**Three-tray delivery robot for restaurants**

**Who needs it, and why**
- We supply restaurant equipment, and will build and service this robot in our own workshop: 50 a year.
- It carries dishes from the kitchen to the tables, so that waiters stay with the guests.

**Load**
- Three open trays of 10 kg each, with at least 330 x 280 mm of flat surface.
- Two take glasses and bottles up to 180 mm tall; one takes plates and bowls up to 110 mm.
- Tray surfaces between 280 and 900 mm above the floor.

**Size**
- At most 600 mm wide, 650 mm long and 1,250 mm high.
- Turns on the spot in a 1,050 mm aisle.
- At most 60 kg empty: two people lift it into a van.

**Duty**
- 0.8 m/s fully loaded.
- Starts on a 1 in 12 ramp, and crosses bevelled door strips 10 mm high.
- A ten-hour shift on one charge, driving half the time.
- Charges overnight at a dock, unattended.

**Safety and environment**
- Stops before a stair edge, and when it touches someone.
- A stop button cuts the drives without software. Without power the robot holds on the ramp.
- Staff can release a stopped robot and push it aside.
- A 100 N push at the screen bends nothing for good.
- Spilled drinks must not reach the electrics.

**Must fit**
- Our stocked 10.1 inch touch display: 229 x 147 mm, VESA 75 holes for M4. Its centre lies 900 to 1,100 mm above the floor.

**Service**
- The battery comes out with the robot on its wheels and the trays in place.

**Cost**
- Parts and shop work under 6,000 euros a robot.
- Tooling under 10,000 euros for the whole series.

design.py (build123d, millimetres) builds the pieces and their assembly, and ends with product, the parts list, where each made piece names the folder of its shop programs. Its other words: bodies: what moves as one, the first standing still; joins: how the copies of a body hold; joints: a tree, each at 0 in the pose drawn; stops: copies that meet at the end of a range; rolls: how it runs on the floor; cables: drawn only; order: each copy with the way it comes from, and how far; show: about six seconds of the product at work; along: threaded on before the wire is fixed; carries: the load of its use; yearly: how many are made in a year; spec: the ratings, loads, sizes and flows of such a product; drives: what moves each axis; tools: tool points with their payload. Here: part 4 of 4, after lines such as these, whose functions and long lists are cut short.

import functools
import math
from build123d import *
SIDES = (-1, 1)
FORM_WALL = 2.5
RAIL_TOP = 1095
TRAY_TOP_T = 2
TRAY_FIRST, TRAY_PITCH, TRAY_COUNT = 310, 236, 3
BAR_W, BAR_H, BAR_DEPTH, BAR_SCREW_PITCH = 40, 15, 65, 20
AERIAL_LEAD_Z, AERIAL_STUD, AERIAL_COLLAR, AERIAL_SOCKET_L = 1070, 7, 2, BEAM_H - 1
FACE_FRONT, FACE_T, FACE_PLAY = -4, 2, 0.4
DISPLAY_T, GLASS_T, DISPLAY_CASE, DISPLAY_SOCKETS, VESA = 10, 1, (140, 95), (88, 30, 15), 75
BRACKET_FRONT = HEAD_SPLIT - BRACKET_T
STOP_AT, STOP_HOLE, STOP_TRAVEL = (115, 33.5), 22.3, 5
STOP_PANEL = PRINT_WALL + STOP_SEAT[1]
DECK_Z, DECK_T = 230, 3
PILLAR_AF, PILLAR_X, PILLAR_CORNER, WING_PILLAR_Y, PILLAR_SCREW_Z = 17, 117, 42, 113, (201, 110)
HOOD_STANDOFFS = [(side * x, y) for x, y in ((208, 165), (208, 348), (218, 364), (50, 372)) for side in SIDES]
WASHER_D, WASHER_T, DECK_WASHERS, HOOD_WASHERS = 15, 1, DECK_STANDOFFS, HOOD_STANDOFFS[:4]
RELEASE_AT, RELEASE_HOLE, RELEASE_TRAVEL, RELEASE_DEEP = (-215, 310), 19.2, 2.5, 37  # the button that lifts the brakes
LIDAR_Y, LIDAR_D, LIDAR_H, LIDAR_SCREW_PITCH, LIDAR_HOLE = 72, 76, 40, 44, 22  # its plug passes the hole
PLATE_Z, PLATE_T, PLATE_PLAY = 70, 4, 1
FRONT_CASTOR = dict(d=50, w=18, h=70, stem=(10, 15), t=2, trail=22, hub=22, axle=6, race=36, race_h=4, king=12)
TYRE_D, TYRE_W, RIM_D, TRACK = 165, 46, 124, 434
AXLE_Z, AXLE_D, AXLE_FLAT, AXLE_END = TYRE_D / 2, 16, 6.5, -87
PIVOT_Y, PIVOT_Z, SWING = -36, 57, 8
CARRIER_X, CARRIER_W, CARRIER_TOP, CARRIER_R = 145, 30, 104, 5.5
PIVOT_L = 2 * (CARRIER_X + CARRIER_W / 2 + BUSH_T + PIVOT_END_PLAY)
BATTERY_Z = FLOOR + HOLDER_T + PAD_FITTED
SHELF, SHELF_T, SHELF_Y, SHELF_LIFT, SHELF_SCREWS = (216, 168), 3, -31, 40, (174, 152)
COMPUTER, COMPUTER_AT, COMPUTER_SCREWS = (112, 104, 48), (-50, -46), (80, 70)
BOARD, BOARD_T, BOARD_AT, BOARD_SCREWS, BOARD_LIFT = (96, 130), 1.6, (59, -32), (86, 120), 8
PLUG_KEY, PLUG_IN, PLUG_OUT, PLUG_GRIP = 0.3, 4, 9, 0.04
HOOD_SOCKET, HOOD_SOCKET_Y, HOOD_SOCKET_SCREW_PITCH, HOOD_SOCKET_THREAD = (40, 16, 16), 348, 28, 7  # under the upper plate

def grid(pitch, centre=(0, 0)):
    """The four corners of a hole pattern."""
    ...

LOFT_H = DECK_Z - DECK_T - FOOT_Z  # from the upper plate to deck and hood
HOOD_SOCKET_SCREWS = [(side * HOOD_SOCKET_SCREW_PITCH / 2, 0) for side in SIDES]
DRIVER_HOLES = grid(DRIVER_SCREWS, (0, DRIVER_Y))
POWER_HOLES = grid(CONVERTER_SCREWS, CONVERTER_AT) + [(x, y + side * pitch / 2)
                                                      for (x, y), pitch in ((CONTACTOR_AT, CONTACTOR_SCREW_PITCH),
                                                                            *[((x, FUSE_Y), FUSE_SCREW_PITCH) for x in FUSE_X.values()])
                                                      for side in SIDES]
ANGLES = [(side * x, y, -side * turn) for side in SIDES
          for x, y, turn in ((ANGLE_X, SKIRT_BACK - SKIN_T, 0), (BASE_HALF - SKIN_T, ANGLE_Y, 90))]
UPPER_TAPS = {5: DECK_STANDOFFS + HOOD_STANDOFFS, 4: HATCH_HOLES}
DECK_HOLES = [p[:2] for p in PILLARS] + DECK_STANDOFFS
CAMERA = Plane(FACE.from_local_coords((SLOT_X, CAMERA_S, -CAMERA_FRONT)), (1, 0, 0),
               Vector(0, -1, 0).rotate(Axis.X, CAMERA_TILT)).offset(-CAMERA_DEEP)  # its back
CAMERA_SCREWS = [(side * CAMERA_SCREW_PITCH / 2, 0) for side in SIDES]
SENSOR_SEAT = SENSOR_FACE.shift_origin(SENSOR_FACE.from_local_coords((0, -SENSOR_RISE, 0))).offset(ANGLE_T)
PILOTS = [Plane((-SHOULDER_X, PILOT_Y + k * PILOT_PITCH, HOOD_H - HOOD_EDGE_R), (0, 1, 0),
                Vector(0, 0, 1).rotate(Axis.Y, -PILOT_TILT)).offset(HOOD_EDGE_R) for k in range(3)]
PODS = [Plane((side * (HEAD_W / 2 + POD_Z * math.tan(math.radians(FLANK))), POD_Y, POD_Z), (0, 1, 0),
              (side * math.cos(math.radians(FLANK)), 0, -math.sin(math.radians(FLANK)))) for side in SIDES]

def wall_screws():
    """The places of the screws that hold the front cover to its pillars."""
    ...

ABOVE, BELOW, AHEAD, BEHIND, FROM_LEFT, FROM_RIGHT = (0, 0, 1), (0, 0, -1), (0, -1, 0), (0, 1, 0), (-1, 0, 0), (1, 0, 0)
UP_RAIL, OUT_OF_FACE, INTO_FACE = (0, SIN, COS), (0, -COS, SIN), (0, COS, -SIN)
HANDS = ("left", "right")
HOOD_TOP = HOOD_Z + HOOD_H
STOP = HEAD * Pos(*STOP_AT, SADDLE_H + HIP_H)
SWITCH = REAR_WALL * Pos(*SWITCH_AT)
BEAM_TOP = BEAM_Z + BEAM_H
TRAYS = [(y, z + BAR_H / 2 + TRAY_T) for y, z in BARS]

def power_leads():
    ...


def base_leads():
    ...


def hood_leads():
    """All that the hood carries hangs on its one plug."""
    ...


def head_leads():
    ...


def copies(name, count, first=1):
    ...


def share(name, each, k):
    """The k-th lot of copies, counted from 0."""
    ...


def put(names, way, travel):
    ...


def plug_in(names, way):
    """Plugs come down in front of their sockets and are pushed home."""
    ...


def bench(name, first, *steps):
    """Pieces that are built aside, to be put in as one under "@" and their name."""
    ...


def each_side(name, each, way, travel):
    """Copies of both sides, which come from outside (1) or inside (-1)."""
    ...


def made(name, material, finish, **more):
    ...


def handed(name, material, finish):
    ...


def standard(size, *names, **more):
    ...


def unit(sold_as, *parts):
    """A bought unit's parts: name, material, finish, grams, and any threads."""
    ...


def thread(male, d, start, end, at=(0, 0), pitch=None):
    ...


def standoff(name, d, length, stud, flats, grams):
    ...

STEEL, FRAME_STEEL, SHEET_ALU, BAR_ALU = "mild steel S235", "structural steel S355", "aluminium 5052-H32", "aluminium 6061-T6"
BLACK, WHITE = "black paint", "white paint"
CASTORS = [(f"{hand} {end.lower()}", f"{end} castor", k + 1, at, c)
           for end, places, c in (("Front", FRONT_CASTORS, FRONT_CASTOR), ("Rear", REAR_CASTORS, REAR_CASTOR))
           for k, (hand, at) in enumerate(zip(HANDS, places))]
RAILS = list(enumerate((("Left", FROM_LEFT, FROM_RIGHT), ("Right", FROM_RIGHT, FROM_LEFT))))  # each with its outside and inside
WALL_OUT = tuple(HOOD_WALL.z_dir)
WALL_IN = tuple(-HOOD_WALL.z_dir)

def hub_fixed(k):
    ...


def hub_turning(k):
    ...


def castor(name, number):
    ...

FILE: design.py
def base_order():
    steps = [{"put": ["Bottom plate-1"]}]
    for k, hand in enumerate(HANDS):
        steps += [
            bench(hand + " rear castor", f"Castor bridge-{k + 1}",
                  put(castor("Rear castor", k + 1), BELOW, 40),
                  *[{"put": share("Castor bolt", 2, 2 * k + j), "path": [[0, 0, -42], [SIDES[k] * SIDES[j] * 45, 0, 0]]} for j in range(2)],
                  put(share("Castor nut", 4, k), ABOVE, 20)),
            {"put": [f"@{hand} rear castor"], "path": [[0, -20, 0], [0, 0, 90]]},
        ]
    steps += [put(copies("Bridge screw", 8), ABOVE, 20), put(copies("Bridge nut", 8), BELOW, 12), put(copies("Buffer", 4), ABOVE, 10)]
    for k, (hand, outside, inside) in RAILS:
        steps += [
            bench(hand + " rocker", f"Axle carrier-{k + 1}", put(f"Inner bush-{k + 1}", inside, 15), put(f"Outer bush-{k + 1}", outside, 15)),
            put(f"@{hand} rocker", ABOVE, 40),
        ]
    # The shaft lines the blocks up before their screws go in
    steps += [
        put(copies("Pivot block", 2), BELOW, 30),
        put("Pivot shaft-1", FROM_RIGHT, PIVOT_L + 5),
        *each_side("Pivot washer", 1, 1, 10),
        *each_side("Pivot screw", 1, 1, 12),
        put(copies("Post", 4) + copies("Rear post", 2) + copies("Pivot post", 4) + copies("Bulkhead", 2) + copies("Pillar", 6)
            + copies("Skirt angle", 4) + copies("Sensor bracket", 2), ABOVE, 20),
        put(copies("Block screw", 4), BELOW, 50),
        put(copies("Post screw", 6) + copies("Bulkhead screw", 4) + copies("Pillar screw", 6) + copies("Set screw", 2), BELOW, 20),
        put(copies("Angle screw", 4) + copies("Sensor bracket screw", 4) + copies("Floor sensor", 2, 3) + ["Light grommet-1"], ABOVE, 15),
        put(copies("Floor sensor", 2), SENSOR_SEAT.z_dir, 10),
        put("Light strip-1", BELOW, 10),
    ]
    for k, side in enumerate(SIDES):
        steps += [
            put(castor("Front castor", k + 1), BELOW, 25),
            {"put": hub_fixed(k) + hub_turning(k), "path": [[0, 0, -15], [side * 130, 0, 0]]},
            put(f"Axle clamp-{k + 1}", BELOW, 35),
            put(share("Clamp screw", 4, k), BELOW, 35),
        ]
    return steps + [
        put(["Battery holder-1", "Motor driver-1", "Converter-1", "Contactor-1", "Fuse-1", "Logic fuse-1", "Release fuse-1", "Charge fuse-1",
             "Charge diode-1"], ABOVE, 140),
        put(copies("Holder screw", 4) + copies("Unit screw", len(DRIVER_HOLES + POWER_HOLES)) + copies("Shelf standoff", 4)
            + copies("Battery pad", 2), ABOVE, 15),
        *[plug_in([name], way) for name, way in (("Motor plug-1", FROM_LEFT), ("Motor plug-2", FROM_RIGHT), ("Driver plug-1", BEHIND),
                                                 ("Signal plug-1", AHEAD))],
        bench("upper plate", "Upper plate-1",
              put(["Left foot-1", "Right foot-1", "Gutter-1"] + copies("Deck standoff", len(UPPER_TAPS[5])), ABOVE, 15),
              put(copies("Girder", 2) + copies("Cable clip", 4, 7) + ["Hood socket-1"], BELOW, 15),
              put(copies("Foot bolt", 8) + copies("Socket screw", 2), ABOVE, 28)),
        put("@upper plate", ABOVE, 30),
        put(copies("Girder screw", 4) + copies("Post screw", 2, 7) + copies("Bulkhead screw", 4, 5) + copies("Pivot post screw", 4), ABOVE, 33),
        bench("electronics", "Electronics shelf-1",
              put(["Computer-1"] + copies("Board standoff", 4), ABOVE, 15),
              put(copies("Computer screw", 4), BELOW, 12),
              put("Control board-1", ABOVE, 15),
              put(copies("Board screw", 4), ABOVE, 10)),
        put("@electronics", ABOVE, 115),
        put(copies("Shelf screw", 4), ABOVE, 12),
        plug_in(["Video plug-1", "Aerial plug-1", "Supply plug-1"] + copies("USB plug", 2), BEHIND),
        plug_in(["Serial plug-1"], FROM_RIGHT),
    ]


def core_order():
    steps = []
    for k, (hand, outside, inside) in RAILS:
        steps += [
            bench(hand + " core", hand + " channel-1", put(share("Channel stud", 4, k), inside, 18),
                  put(share("Cable clip", 3, k) + share("Bar pin", TRAY_COUNT, k), outside, 10),
                  put([f"{hand} {name}-1" for name in ("low liner", "liner", "top liner")], inside, 30)),
            put(f"@{hand} core", inside, 30),
            put(share("Channel nut", 4, k), outside, 20),
        ]
    return steps + [put("Aerial grommet-1", FROM_RIGHT, 15), bench("beam", "Head beam-1", put("Aerial socket-1", BELOW, 15)),
                    put("@beam", ABOVE, 25), *each_side("Beam screw", 2, 1, 22)]


def cover_order():
    deck_screws = list(zip(copies("Deck screw", len(DECK_HOLES)), DECK_HOLES))
    return [
        bench("front", "Front cover-1",
              put("Bumper-1", AHEAD, 30),
              put(["Left wheel cap-1", "Grommet-1"], FROM_LEFT, 15),
              put(["Right wheel cap-1", "Grommet-3"], FROM_RIGHT, 15),
              *each_side("Cap screw", 2, -1, 12)),
        put("@front", AHEAD, 280),
        *[put(f"Wall screw-{k}", Plane(at).z_dir, 12) for k, at in enumerate(wall_screws(), 1)],
        bench("contacts", copies("Charging contact", 2), put(copies("Contact stud", 4), BEHIND, 18)),
        bench("skirt", "Rear skirt-1",
              put("@contacts", BEHIND, 18),
              *[put(copies(name, count), AHEAD, 14) for name, count in (("Contact nut", 4), ("Ring lug", 2), ("Lug nut", 2))],
              put("Grommet-2", FROM_LEFT, 15),
              put("Grommet-4", FROM_RIGHT, 15)),
        put("@skirt", BEHIND, 280),
        *[put(f"Skirt screw-{k}", Vector(BEHIND).rotate(Axis.Z, turn), 10) for k, (_, _, turn) in enumerate(ANGLES, 1)],
        bench("deck", "Front deck-1", put("Lidar gasket-1", ABOVE, 10), put("Lidar-1", ABOVE, 15), put(copies("Lidar screw", 4), BELOW, 12)),
        {"put": ["@deck"], "path": [[0, 0, 2], [0, -280, 0]]},
        *each_side("Deck strip", 1, 1, 25),
        put(copies("Deck washer", len(DECK_WASHERS)), ABOVE, 5),
        put([name for name, (_, y) in deck_screws if y != WING_PILLAR_Y], ABOVE, 12),
        {"put": [name for name, (_, y) in deck_screws if y == WING_PILLAR_Y], "path": [[0, 0, 12], [0, 290, 0]]},
    ]


def frame_order():
    steps = []
    for k in range(TRAY_COUNT):
        steps += [
            bench(f"tray {k + 1}", f"Tray-{k + 1}",
                  put(share("Tray insert", 4, k), BELOW, 10),
                  put(f"Tray top-{k + 1}", ABOVE, 10),
                  put(f"Tray bar-{k + 1}", BELOW, 10),
                  put(share("Tray screw", 4, k), BELOW, 22)),
            {"put": [f"@tray {k + 1}"], "path": [[0, 0, BAR_H], [0, -280, 0]]},
        ]
    return steps + [*each_side("Long bar screw", 2, 1, 22), *each_side("Bar screw", 4, 1, 22)]


def panel_order():
    """The leads are laid in the rails' clips before the white covers close them."""
    steps = []
    for k, (hand, outside, inside) in RAILS:
        bosses = share("Cover boss", 3, k)
        for name, fittings, travel in (("side panel", bosses[:1] + share("Cover peg", 2, k), 35), ("rail cover", bosses[1:], 35),
                                       ("top cover", share("Cover insert", 2, k), 70)):
            steps += [bench(f"{hand} {name}", f"{hand} {name}-1", put(fittings, inside, 15)), put(f"@{hand} {name}", outside, travel)]
    return steps + [*each_side("Cover screw", 5, -1, 15), put("Aerial-1", ABOVE, 20)]


def battery_order():
    """Battery and hood go in last, from above, and so come out with the robot on its wheels."""
    return [
        {"put": ["Battery-1"], "path": [[0, 0, DECK_Z - BATTERY_Z], [0, 220, 0]]},
        plug_in(["Battery plug-1", "Charge plug-1"], AHEAD),
        bench("hatch", "Battery hatch-1", put(copies("Battery pad", 2, 3), BELOW, 10)),
        put("@hatch", ABOVE, 20),
        put(copies("Hatch screw", 4), ABOVE, 10),
        put("Hood plug-1", BEHIND, 30),
        bench("hood", "Rear hood-1",
              put(["Brake release-1", "Brake release button-1"], ABOVE, RELEASE_DEEP + 5),
              put("Brake release nut-1", BELOW, RELEASE_DEEP + 5),
              put(copies("Pilot lamp", len(PILOTS)), PILOTS[0].z_dir, 15),
              put(["Main switch-1", "Main switch rocker-1"], WALL_OUT, 30),
              put(copies("Sonar", 2), WALL_OUT, 25),
              put("Fan-1", WALL_IN, 20),
              put(copies("Fan screw", 4), WALL_OUT, 28),
              put(copies("Fan nut", 4), WALL_IN, 12)),
        {"put": ["@hood"], "path": [[0, 0, 50], [0, 290, 0]]},
        put(copies("Hood washer", len(HOOD_WASHERS)), ABOVE, 5),
        put(copies("Hood screw", len(HOOD_STANDOFFS)), ABOVE, 12),
    ]


def head_order():
    """The screen is hung and its bezel put on. It is plugged in from behind, before the back closes the head."""
    return [
        bench("screen", "Display bracket-1",
              put(copies("Hanger nut", 4), BELOW, 8),
              put(["Display-1", "Display glass-1"], OUT_OF_FACE, 25),
              put(copies("Display screw", 4), INTO_FACE, 10)),
        put("@screen", BELOW, 30),
        put(copies("Hanger screw", 4), ABOVE, 24),
        bench("bezel", "Head bezel-1", put("Face plate-1", OUT_OF_FACE, 10), put(copies("Bezel insert", 4), INTO_FACE, 12)),
        put("@bezel", OUT_OF_FACE, 60),
        bench("camera", "Camera bracket-1", put("Depth camera-1", CAMERA.z_dir, 10), put(copies("Camera screw", 2), -CAMERA.z_dir, 8)),
        put("@camera", ABOVE, 20),
        put(copies("Camera bracket screw", 2), ABOVE, 10),
        bench("sensor bar", "Sensor bar-1",
              put(["Microphone-1", "Status lamp-1"], INTO_FACE, 10),
              put(["Stop button body-1", "Stop button head-1"], ABOVE, 25),
              put("Stop button nut-1", BELOW, 20),
              put("Stop button contacts-1", BELOW, 15)),
        put("@sensor bar", UP_RAIL, 60),
        put(copies("Sensor bar screw", 2), ABOVE, 20),
        {"put": ["Video plug-2", "Supply plug-2", "Signal plug-2"], "path": [[round(2 * PLUG_IN * v, 2) for v in UP_RAIL], [0, 80, 0]]},
        bench("head back", "Head back-1", *[put(f"Loudspeaker-{k}", -pod.z_dir, 12) for k, pod in enumerate(PODS, 1)]),
        put("@head back", INTO_FACE, 100),
        put(copies("Head screw", 4), INTO_FACE, 60),
    ]


def pairs(firsts, seconds, how):
    """Joins of many copies to a few: they share them evenly, in order."""
    return [[first, seconds[k * len(seconds) // len(firsts)], how] for k, first in enumerate(firsts)]


product = {
    "name": "Three-tray indoor delivery robot",
    "yearly": 50,
    "pieces": {
        **made("Bottom plate", FRAME_STEEL, BLACK),
        **made("Upper plate", BAR_ALU, "aluminium"),
        **made("Bulkhead", BAR_ALU, "aluminium"),
        **made("Post", BAR_ALU, "aluminium"),
        **made("Rear post", BAR_ALU, "aluminium"),
        **made("Pivot post", BAR_ALU, "aluminium", folder="rear_post"),
        **made("Girder", BAR_ALU, "aluminium"),
        **made("Pillar", BAR_ALU, "aluminium"),
        **made("Castor bridge", STEEL, "zinc steel"),
        **made("Skirt angle", STEEL, "zinc steel"),
        **made("Battery holder", SHEET_ALU, "aluminium"),
        **made("Battery hatch", SHEET_ALU, "aluminium"),
        **made("Battery pad", "foam", "black rubber"),
        **made("Gutter", BAR_ALU, "aluminium"),
        **made("Lidar gasket", "rubber NBR", "black rubber"),
        **made("Sensor bracket", STEEL, "zinc steel"),
        **made("Electronics shelf", SHEET_ALU, "aluminium"),
        **made("Pivot shaft", "stainless steel 303", "stainless steel"),
        **made("Pivot block", BAR_ALU, "aluminium"),
        **made("Axle carrier", BAR_ALU, "aluminium"),
        **made("Axle clamp", STEEL, "zinc steel"),
        **made("Buffer", "rubber NBR", "black rubber"),
        **made("Control board", "FR4", "green"),
        **made("Charging contact", "brass C260", "nickel"),
        **made("Front cover", SHEET_ALU, BLACK),
        **made("Front deck", SHEET_ALU, BLACK),
        **made("Deck strip", SHEET_ALU, BLACK),
        **made("Rear hood", "ABS", "black plastic"),
        **made("Rear skirt", "ABS", "black plastic"),
        **handed("foot", FRAME_STEEL, "zinc steel"),
        **handed("channel", FRAME_STEEL, "zinc steel"),
        **handed("low liner", SHEET_ALU, BLACK),
        **handed("liner", SHEET_ALU, BLACK),
        **handed("top liner", "PA12", BLACK),
        **handed("side panel", "ABS", "white plastic"),
        **handed("rail cover", "ABS", "white plastic"),
        **handed("top cover", "PA12", WHITE),
        **handed("wheel cap", "PA12", WHITE),
        **made("Cover boss", "ABS", "white plastic"),
        **made("Cover peg", "ABS", "white plastic"),
        **made("Tray bar", BAR_ALU, BLACK),
        **made("Head beam", BAR_ALU, "aluminium"),
        **made("Tray", "ABS", "black plastic"),
        **made("Tray top", "acrylic", "#98a1ab plastic"),
        **made("Head bezel", "PA12", BLACK),
        **made("Head back", "PA12", BLACK),
        **made("Sensor bar", "PA12", BLACK),
        **made("Face plate", "acrylic", "#1b1b1e plastic"),
        **made("Display bracket", SHEET_ALU, "aluminium"),
        **made("Camera bracket", SHEET_ALU, BLACK),
        **unit("hub servo motor 6.5 inch, 24 V 200 W, 6 N m rated, 15 peak, with Hall sensors, 4096-count encoder and 8 N m spring brake",
               ("Hub axle", "steel", "steel", 160),
               ("Hub stator", "steel", "dark grey steel", 580),
               ("Hub winding", "copper", "copper", 280),
               ("Hub sensor board", "FR4", "green plastic", 8),
               ("Hub brake", "steel", "blackened steel", 720),
               ("Hub brake coil", "copper", "copper", 160),
               ("Hub bearing inner", "steel", "steel", 18),
               ("Hub bearing outer", "steel", "steel", 21),
               ("Hub shell", "aluminium", BLACK, 295),
               ("Hub magnets", "steel", "nickel", 255),
               ("Hub cover", "aluminium", BLACK, 125),
               ("Hub encoder ring", "ferrite", "dark grey plastic", 9),
               ("Hub seal", "rubber", "black rubber", 3),
               ("Hub brake disc", "steel", "steel", 70),
               ("Tyre", "rubber", "black rubber", 460)),
        **unit("swivel castor, stem or bolt hole 50 x 18, M10 x 15, 40 kg",
               ("Front castor plate", "zinc steel", "zinc steel", 37, thread(True, FRONT_CASTOR["stem"][0], 0, FRONT_CASTOR["stem"][1])),
               ("Front castor fork", "zinc steel", "zinc steel", 57),
               ("Front castor wheel", "rubber", "black rubber", 32)),
        **unit("swivel castor, top plate 77 x 67, 75 x 25 polyurethane, 75 kg",
               ("Rear castor plate", "zinc steel", "zinc steel", 153),
               ("Rear castor fork", "zinc steel", "zinc steel", 194),
               ("Rear castor wheel", "TPU", "dark grey rubber", 87)),
        **standard("flanged composite bush 15 x 17 x 12, flange 23", "Inner bush", "Outer bush",
                   material="mild steel strip with sintered bronze and PTFE lining", finish="tin-plated steel", grams=5.94),
        **unit("lithium iron phosphate battery pack 25.6 V 25 Ah, with protection board, thermistor, charge port and carrying strap",
               ("Battery", "abs", "blue plastic", 6200)),
        **unit("two-channel hub servo driver 24 V, 15 A rated and 30 A peak a channel, RS-485, with enable input",
               ("Motor driver", "aluminium", "blackened steel", 430)),
        **unit("polarised two-pole battery plug 45 A, crimped to its leads", ("Battery plug", "pa6", "grey plastic", 14)),
        **unit("polarised two-pole charge plug 15 A, crimped to its leads", ("Charge plug", "pa6", "yellow plastic", 6)),
        **unit("polarised two-pole supply plug 40 A, crimped to its leads", ("Driver plug", "pa6", "red plastic", 11)),
        **unit("keyed motor plug, three poles of 30 A and eight for signals", ("Motor plug", "pa6", "green plastic", 11)),
        **unit("keyed 12-pole plug 8 A, crimped to its leads", ("Hood plug", "pa6", "white plastic", 8)),
        **unit("keyed 12-pole panel socket 8 A, crimped to its leads",
               ("Hood socket", "pa6", "white plastic", 14, *[thread(False, 4, 0, -HOOD_SOCKET_THREAD, at) for at in HOOD_SOCKET_SCREWS])),
        **unit("keyed four-pole signal plug, crimped to its lead", ("Signal plug", "pa6", "white plastic", 2)),
        **unit("keyed two-pole plug 12 V 5 A, crimped to its lead", ("Supply plug", "pa6", "black plastic", 3)),
        **unit("USB-A plug, moulded on its lead", ("USB plug", "pvc", "black plastic", 4)),
        **unit("USB-A plug with a bridge to 5 V TTL serial inside, moulded on its lead", ("Serial plug", "pvc", "black plastic", 8)),
        **unit("USB-C plug for video, touch and sound, moulded on its lead", ("Video plug", "pvc", "black plastic", 3)),
        **unit("MCX coaxial plug, crimped to its lead", ("Aerial plug", "brass", "brass", 1)),
        **unit("DC-DC converter 24 V to 12 V, 10 A, potted", ("Converter", "aluminium", "aluminium", 240)),
        **unit("DC contactor 50 A with auxiliary contact, coil 24 V 3 W", ("Contactor", "pa6", "grey plastic", 180)),
        **unit("bolt-down fuse 30 A 58 V in its holder", ("Fuse", "pa6", "red plastic", 45)),
        **unit("blade fuse 5 A 58 V in its screw-down holder", ("Logic fuse", "pa6", "black plastic", 35)),
        **unit("blade fuse 3 A 58 V in its screw-down holder", ("Release fuse", "pa6", "black plastic", 35)),
        **unit("blade fuse 10 A 58 V in its screw-down holder", ("Charge fuse", "pa6", "black plastic", 35)),
        **unit("blocking diode module 25 A 100 V, insulated base", ("Charge diode", "pbt", "black plastic", 70)),
        **unit("ring terminal M4 for 2.5 mm2, crimped to its lead", ("Ring lug", "copper", "nickel", 0.3)),
        **unit("self-adhesive wire saddle, 13 x 13 inside", ("Cable clip", "pa6", "white plastic", 0.8)),
        **unit("small computer 12 V 15 W, with its own fan, Wi-Fi and USB-C display port",
               ("Computer", "aluminium", "dark grey paint", 550, *[thread(False, 4, 0, 8, at) for at in grid(COMPUTER_SCREWS)])),
        **unit("360 degree lidar 5 V 2 W, 18 m, USB",
               ("Lidar", "abs", "black plastic", 190,
                *[thread(False, 3, 0, 7, at) for at in grid((LIDAR_SCREW_PITCH, LIDAR_SCREW_PITCH))])),
        **unit("infrared time-of-flight floor sensor M12, 5 V, 0.5 m",
               ("Floor sensor", "brass", "nickel", 22, thread(True, 12, 0, -PLATE_T - 1))),
        **unit("ultrasonic range sensor for a 22 mm hole, 5 V", ("Sonar", "abs", "black plastic", 14)),
        **unit("blue LED strip 24 V 2 W, self-adhesive", ("Light strip", "silicone", "blue plastic", 6)),
        **unit("self-adhesive foam safety bumper 35 x 37, with contact strip and 8k2 end resistor", ("Bumper", "foam", "black rubber", 190)),
        **unit("axial fan 60 x 60 x 15, 24 V 2 W, 28 m3/h", ("Fan", "pbt", "black plastic", 41)),
        **unit("mushroom emergency stop button for a 22 mm hole, 40 mm head, twist release, 2 NC 10 A",
               ("Stop button body", "pa6", "yellow plastic", 14, thread(True, 22, -13, -0.5, pitch=1.5)),
               ("Stop button head", "pa6", "red plastic", 14),
               ("Stop button nut", "pa6", "grey plastic", 4, thread(False, 22, -STOP_PANEL - 6, -STOP_PANEL, pitch=1.5)),
               ("Stop button contacts", "pa6", "grey plastic", 28)),
        **unit("panel push button 19 mm, latching, flush, 5 A, two changeover poles",
               ("Brake release", "stainless steel 304", "blackened steel", 21.6, thread(True, 19, 0, -16, pitch=1)),
               ("Brake release button", "stainless steel 304", "stainless steel", 3.6),
               ("Brake release nut", "brass", "nickel", 4.2, thread(False, 19, -FORM_WALL, -FORM_WALL - 3, pitch=1))),
        **unit("LED indicator lamp 24 V for an 8 mm hole, with its lead", ("Pilot lamp", "brass", "chrome", 3)),
        **unit("snap-in rocker switch for a 23 mm hole, on-off, 16 A",
               ("Main switch", "pa6", "black plastic", 6),
               ("Main switch rocker", "pc", "black plastic", 2.5)),
        **standard("push-in rubber grommet for a 12 mm hole, 12 x 8, 2 mm panel", "Grommet", "Aerial grommet",
                   material="rubber", finish="black rubber", grams=0.75),
        **standard("push-in rubber grommet for a 12 mm hole, 12 x 8, 4 mm panel", "Light grommet",
                   material="rubber", finish="black rubber", grams=0.9),
        **unit("10.1 inch touch display 12 V 8 W, USB-C, with sound card, amplifier, microphone input and lamp output, VESA 75",
               ("Display glass", "glass", "#141a45 plastic", 75),
               ("Display", "abs", "#2c2c31 plastic", 490,
                *[thread(False, 4, FACE_FRONT - BRACKET_FRONT, FACE_FRONT - BRACKET_FRONT + 8, at) for at in grid((VESA, VESA))])),
        **unit("stereo depth camera 5 V 3 W, USB",
               ("Depth camera", "aluminium", "dark grey paint", 72,
                *[thread(False, 3, 0, 6, at) for at in CAMERA_SCREWS])),
        **unit("flat loudspeaker 36 mm, 8 ohm, 2 W", ("Loudspeaker", "steel", "black plastic", 7)),
        **unit("electret microphone capsule 9.7 x 4.5", ("Microphone", "aluminium", "grey plastic", 0.7)),
        **unit("status LED 5 mm, with series resistor and lead", ("Status lamp", "pc", "grey plastic", 0.3)),
        **unit("screw-on Wi-Fi puck aerial with M6 coaxial stud",
               ("Aerial", "abs", "white plastic", 40, thread(True, 6, BEAM_TOP - RAIL_TOP, BEAM_TOP - RAIL_TOP - AERIAL_STUD))),
        **unit("M10 bulkhead socket for a screw-on aerial, on its coaxial lead",
               ("Aerial socket", "brass", "brass", 7, thread(True, 10, 0, AERIAL_SOCKET_L),
                thread(False, 6, AERIAL_SOCKET_L, AERIAL_SOCKET_L - AERIAL_STUD - 1))),
        **standoff("Deck standoff", 5, LOFT_H, 8, 8, 8.2),
        **standoff("Shelf standoff", 4, SHELF_LIFT, 6, 7, 14.4),
        **standoff("Board standoff", 3, BOARD_LIFT, 6, 5.5, 1.8),
        **standard("ISO7380 M3x6", "Board screw", "Camera screw"),
        **standard("ISO7380 M3x10", "Lidar screw"),
        **standard("ISO7380 M4x6", "Holder screw", "Skirt screw"),
        **standard("ISO7380 M4x8", "Unit screw", "Angle screw", "Hatch screw", "Shelf screw", "Computer screw", "Display screw",
                   "Camera bracket screw", "Sensor bracket screw"),
        **standard("ISO7380 M4x10", "Wall screw", "Socket screw"),
        **standard("ISO7380 M4x12", "Cover screw", "Head screw"),
        **standard("ISO7380 M4x16", "Sensor bar screw"),
        **standard("ISO7380 M4x20", "Tray screw"),
        **standard("ISO7380 M4x25", "Fan screw"),
        **standard("ISO7380 M5x10", "Deck screw", "Hood screw", "Pivot screw", finish="stainless steel"),
        **standard("ISO7380 M5x12", "Pillar screw", "Beam screw"),
        **standard("ISO7380 M5x20", "Hanger screw"),
        **standard("ISO7380 M6x16", "Post screw", "Bulkhead screw", "Pivot post screw", "Bridge screw", "Bar screw"),
        **standard("ISO7380 M6x20", "Long bar screw"),
        **standard("ISO7380 M6x30", "Girder screw"),
        **standard("ISO7380 M6x45", "Block screw"),
        **standard("ISO4026 M5x10", "Set screw"),
        **standard("ISO7380 M8x16", "Castor bolt"),
        **standard("ISO7380 M8x25", "Foot bolt"),
        **standard("ISO4762 M6x30", "Clamp screw"),
        **standard("TAPPING 2.9x9.5", "Cap screw"),
        **standard("ISO10511 M4", "Contact nut", "Lug nut", "Fan nut"),
        **standard("ISO7040 M6", "Channel nut", "Bridge nut"),
        **standard("ISO7040 M8", "Castor nut"),
        **standard("large or penny washer ISO7093 M5, 15 x 1", "Deck washer", "Hood washer",
                   material="mild steel", finish="zinc steel", grams=1.2),
        **standard("large or penny washer M5, 20 x 1.2", "Pivot washer", material="mild steel", finish="zinc steel", grams=2.8),
        **standard("STUD M6x15", "Channel stud"),
        **standard("STUD M4x8", "Bar pin"),
        **standard("STUD M4x15", "Contact stud"),
        **standard("CLINCH M5", "Hanger nut"),
        **standard("INSERT M4x8", "Cover insert", "Bezel insert", "Tray insert"),
    },
    "bodies": {
        "chassis": ["Bottom plate-1"],
        **{hand + " carrier": [*[f"{name}-{k + 1}" for name in ("Axle carrier", "Axle clamp", "Inner bush", "Outer bush", "Front castor plate")],
                               *share("Clamp screw", 4, k), *hub_fixed(k)] for k, hand in enumerate(HANDS)},
        **{hand + " wheel": hub_turning(k) for k, hand in enumerate(HANDS)},
        **{f"{where} {part}": [f"{name} {part}-{number}"] for where, name, number, _, _ in CASTORS for part in ("fork", "wheel")},
        "stop button": ["Stop button head-1"],
        "rocker": ["Main switch rocker-1"],
        "release button": ["Brake release button-1"],
    },
    "joins": [
        *pairs(copies("Inner bush", 2), copies("Axle carrier", 2), "press"),
        *pairs(copies("Outer bush", 2), copies("Axle carrier", 2), "press"),
        *pairs(copies("Hub axle", 2), copies("Axle clamp", 2), "clamp"),
        *pairs(copies("Buffer", 4), ["Bottom plate-1"], "glue"),
        ["Aerial grommet-1", "Right channel-1", "snap"],
        ["Light grommet-1", "Bottom plate-1", "snap"],
        # Studs and nuts are self-clinching: the sheet flows into their ribbed heads, which are not drawn
        *pairs(copies("Channel stud", 8), ["Left channel-1", "Right channel-1"], "press"),
        *pairs(copies("Bar pin", 2 * TRAY_COUNT), ["Left channel-1", "Right channel-1"], "press"),
        *pairs(copies("Contact stud", 4), copies("Charging contact", 2), "press"),
        *pairs(copies("Hanger nut", 4), ["Display bracket-1"], "press"),
        # Inserts are knurled and melted in
        *pairs(copies("Tray insert", 4 * TRAY_COUNT), copies("Tray", TRAY_COUNT), "press"),
        *pairs(copies("Cover insert", 4), ["Left top cover-1", "Right top cover-1"], "press"),
        *pairs(copies("Bezel insert", 4), ["Head bezel-1"], "press"),
        *pairs(copies("Cover boss", 6),
               [f"{hand} {name}-1" for hand in ("Left", "Right") for name in ("side panel", "rail cover", "rail cover")], "glue"),
        *pairs(copies("Cover peg", 4), ["Left side panel-1", "Right side panel-1"], "glue"),
        *pairs(copies("Cover peg", 4), copies("Grommet", 4), "snap"),
        *pairs(copies("Grommet", 4), ["Front cover-1", "Rear skirt-1"] * 2, "snap"),
        *pairs(copies("Tray top", TRAY_COUNT), copies("Tray", TRAY_COUNT), "glue"),
        *pairs(copies("Loudspeaker", 2), ["Head back-1"], "glue"),
        *pairs(["Microphone-1", "Status lamp-1"], ["Sensor bar-1"], "glue"),
        # Plugs hold by their sprung contacts, not by their housings
        *pairs(["Battery plug-1", "Charge plug-1"], ["Battery-1"], "press"),
        *pairs(["Video plug-1", "Aerial plug-1", "Supply plug-1", "Serial plug-1"] + copies("USB plug", 2), ["Computer-1"], "press"),
        *pairs(["Driver plug-1", "Signal plug-1"] + copies("Motor plug", 2), ["Motor driver-1"], "press"),
        *pairs(["Video plug-2", "Supply plug-2", "Signal plug-2"], ["Display-1"], "press"),
        ["Hood plug-1", "Hood socket-1", "press"],
        *pairs(copies("Pilot lamp", len(PILOTS)), ["Rear hood-1"], "glue"),
        *pairs(copies("Sonar", 2), ["Rear hood-1"], "snap"),
        ["Main switch-1", "Rear hood-1", "snap"],
        ["Face plate-1", "Head bezel-1", "glue"],
        ["Display glass-1", "Display-1", "glue"],
        *pairs(["Gutter-1"] + copies("Cable clip", 4, 7), ["Upper plate-1"], "glue"),
        # The liners are taped to their channel on the bench, so that they stay put while the trays go in
        *[[f"{hand} {name}-1", f"{hand} channel-1", "glue"] for hand in ("Left", "Right") for name in ("low liner", "liner", "top liner")],
        *pairs(copies("Battery pad", 4), ["Battery holder-1", "Battery hatch-1"], "glue"),
        *pairs(copies("Cable clip", 6), ["Left channel-1", "Right channel-1"], "glue"),
        ["Bumper-1", "Front cover-1", "glue"],
        ["Light strip-1", "Bottom plate-1", "glue"],
    ],
    "joints": [
        *[{"name": hand + " suspension", "type": "hinge", "on": "chassis", "moves": hand + " carrier",
           "at": [side * CARRIER_X, PIVOT_Y, PIVOT_Z], "axis": [1, 0, 0], "range": [-SWING, SWING]} for side, hand in zip(SIDES, HANDS)],
        *[{"name": hand + " wheel", "type": "hinge", "on": hand + " carrier", "moves": hand + " wheel", "at": [side * TRACK / 2, 0, AXLE_Z],
           "axis": [1, 0, 0]} for side, hand in zip(SIDES, HANDS)],
        *[{"name": where + " swivel", "type": "hinge", "on": where.replace("front", "carrier") if "stem" in c else "chassis",
           "moves": where + " fork", "at": list(at.position), "axis": [0, 0, 1]} for where, _, _, at, c in CASTORS],
        *[{"name": where + " wheel", "type": "hinge", "on": where + " fork", "moves": where + " wheel",
           "at": [at.position.X, at.position.Y + c["trail"], c["d"] / 2], "axis": [1, 0, 0]} for where, _, _, at, c in CASTORS],
        # The mushroom latches when pressed and is let go by a twist, which has no joint here
        {"name": "stop button", "type": "slide", "on": "chassis", "moves": "stop button", "at": list(STOP.position), "axis": [0, 0, -1],
         "range": [0, STOP_TRAVEL]},
        {"name": "main switch", "type": "hinge", "on": "chassis", "moves": "rocker", "at": list(SWITCH.position), "axis": [1, 0, 0],
         "range": [0, 20]},
        {"name": "brake release", "type": "slide", "on": "chassis", "moves": "release button", "at": [*RELEASE_AT, HOOD_TOP], "axis": [0, 0, -1],
         "range": [0, RELEASE_TRAVEL]},
    ],
    "stops": [{"joint": hand + " suspension", "at": at, "between": [f"Axle carrier-{k + 1}", buffer]}
              for k, hand in enumerate(HANDS) for at, buffer in zip((SWING, -SWING), share("Buffer", 2, k))],
    "rolls": {"along": [0, -1, 0],
              "wheels": [[hand + " wheel", f"Tyre-{k + 1}"] for k, hand in enumerate(HANDS)]
              + [[where + " wheel", f"{name} wheel-{number}"] for where, name, number, _, _ in CASTORS]},
    "drives": [{"joint": hand + " wheel", "by": [f"Hub stator-{k + 1}", f"Hub magnets-{k + 1}"], "rated": 6, "peak": 15, "speed": 1200,
                "brake": True} for k, hand in enumerate(HANDS)],
    "tools": [{"on": f"Tray top-{k + 1}", "at": [0, y, z + TRAY_TOP_T], "payload_kg": 10} for k, (y, z) in enumerate(TRAYS)],
    "carries": [{"on": [name], "newtons": 100} for name in copies("Tray top", TRAY_COUNT)],
    # Supply rails
    #   25.6 V, 30 A: battery, fuse, contactor, motor driver, on 6 mm2 single cores from the battery's one polarised plug.
    #     The board fills the driver's capacitors through 22 ohms and a resettable 0.2 A fuse before it closes the contactor.
    #   Charging, 8 A: rear contacts, diode, 10 A fuse, the battery's protection board, on 2.5 mm2 single cores.
    #     The diode keeps the contacts dead away from the dock.
    #   25.6 V, 4 A: battery, 5 A logic fuse, main switch, control board, on 1.5 mm2 single cores.
    #     It feeds converter, fan and light strip, and through the stop button the contactor's coil, the driver's enable and both brakes.
    #   25.6 V, 1.2 A: battery, 3 A release fuse, brake release, both brakes. It needs neither main switch, stop button nor controller;
    #     the robot parks with a tenth of its charge left, which lifts the brakes for two hours.
    #   12 V, 3 A: converter to computer, and by a lead of its own up the right rail to the display.
    #   5 V, 1 A: the control board's regulator, for controller, RS-485 line, sonars and floor sensors.
    #     Lidar and depth camera take 5 V from the computer, each by its USB lead.
    # Loads and inputs
    #   Hub motors, 10 A rated and 25 A peak in their phases: one channel of the driver each,
    #     by a 7 mm lead of three phase cores and the Hall and encoder cores, through the hollow axle.
    #   Brakes, 0.6 A each, and contactor coil, 0.13 A: a low-side switch each on the control board, pulsed once they have pulled in.
    #     The contactor's auxiliary contact and the driver's bus voltage report back: a welded contactor bars the next start.
    #   Light strip, 0.08 A: the fourth switch. Fan, 0.08 A: runs while the main switch is on.
    #   Stop button, one four-core lead from the board up the right rail:
    #     one contact opens the feed of contactor, driver's enable and brakes, so that the drives are cut
    #     and the brakes fall in; the other reports to the controller. The computer stays on.
    #   Brake release, one four-core lead: one pole lifts the brakes, the other opens the stop circuit while it does.
    #   Pilot lamps, a two-core lead each from the hood's plug: power on, drives ready, brakes released.
    #   Sonars and four floor sensors: inputs of the control board. Bumper: an analogue input, which tells a broken lead from no touch.
    #   All that the hood carries goes through its 12-pole plug, and on by an eight-core lead and three single cores.
    #   Driver: the board's RS-485 line. Computer: the board's serial line, by a lead with a USB bridge in its plug.
    #   Aerial: a coaxial lead up the right rail.
    #   Display: video, touch and sound by a USB-C lead up the left rail. Its sound card takes loudspeakers, microphone and status lamp.
    # Leads end in crimped lugs at studs and tabs, and in JST plugs at the board, a size to each kind of load; these are not drawn
    # The leads of motors and brakes are cut 10 longer than drawn, for the rockers' swing
    "cables": power_leads() + base_leads() + hood_leads() + head_leads(),
    # Screws that have no lock nut are set with medium thread-locker, except in plastics and their inserts.
    "order": base_order() + core_order() + cover_order() + frame_order() + head_order() + panel_order() + battery_order(),
    "show": [
        {"move": {"main switch": 20}, "light": True, "seconds": 0.4},
        {"move": {"roll": 900}, "seconds": 1.8},
        {"move": {"roll": 750, **{where + " swivel": 180 for where, *_ in CASTORS}}, "seconds": 0.8},
        {"move": {"roll": 250}, "seconds": 1.6},
        {"move": {"stop button": STOP_TRAVEL}, "seconds": 0.4},
        {"move": {"brake release": RELEASE_TRAVEL}, "seconds": 0.3},
        {"move": {"roll": 0}, "seconds": 1},
    ],
    # With 30 kg aboard, a 5 degree ramp and 0.5 m/s2 ask 5.7 N m of each wheel. Its rockers swing far enough for a bevelled 12 mm threshold, but crossing is to be tested;
    # a square edge of that height is too much for the 50 mm front castors.
    # Standing it draws 38 W: computer 15, display 8, camera 3, lidar 2, converter's loss 2, fan, light and driver 2 each, board and
    # contactor 1 each. Driving adds 38: held brakes 8, and 29 N of drag at 0.8 m/s and 77%. Driving half the time,
    # 57 W take nine tenths of its 640 Wh in 10 hours.
    "spec": {"grams": 45000, "volts": 25.6, "watts": 450, "run_hours": 10},
}
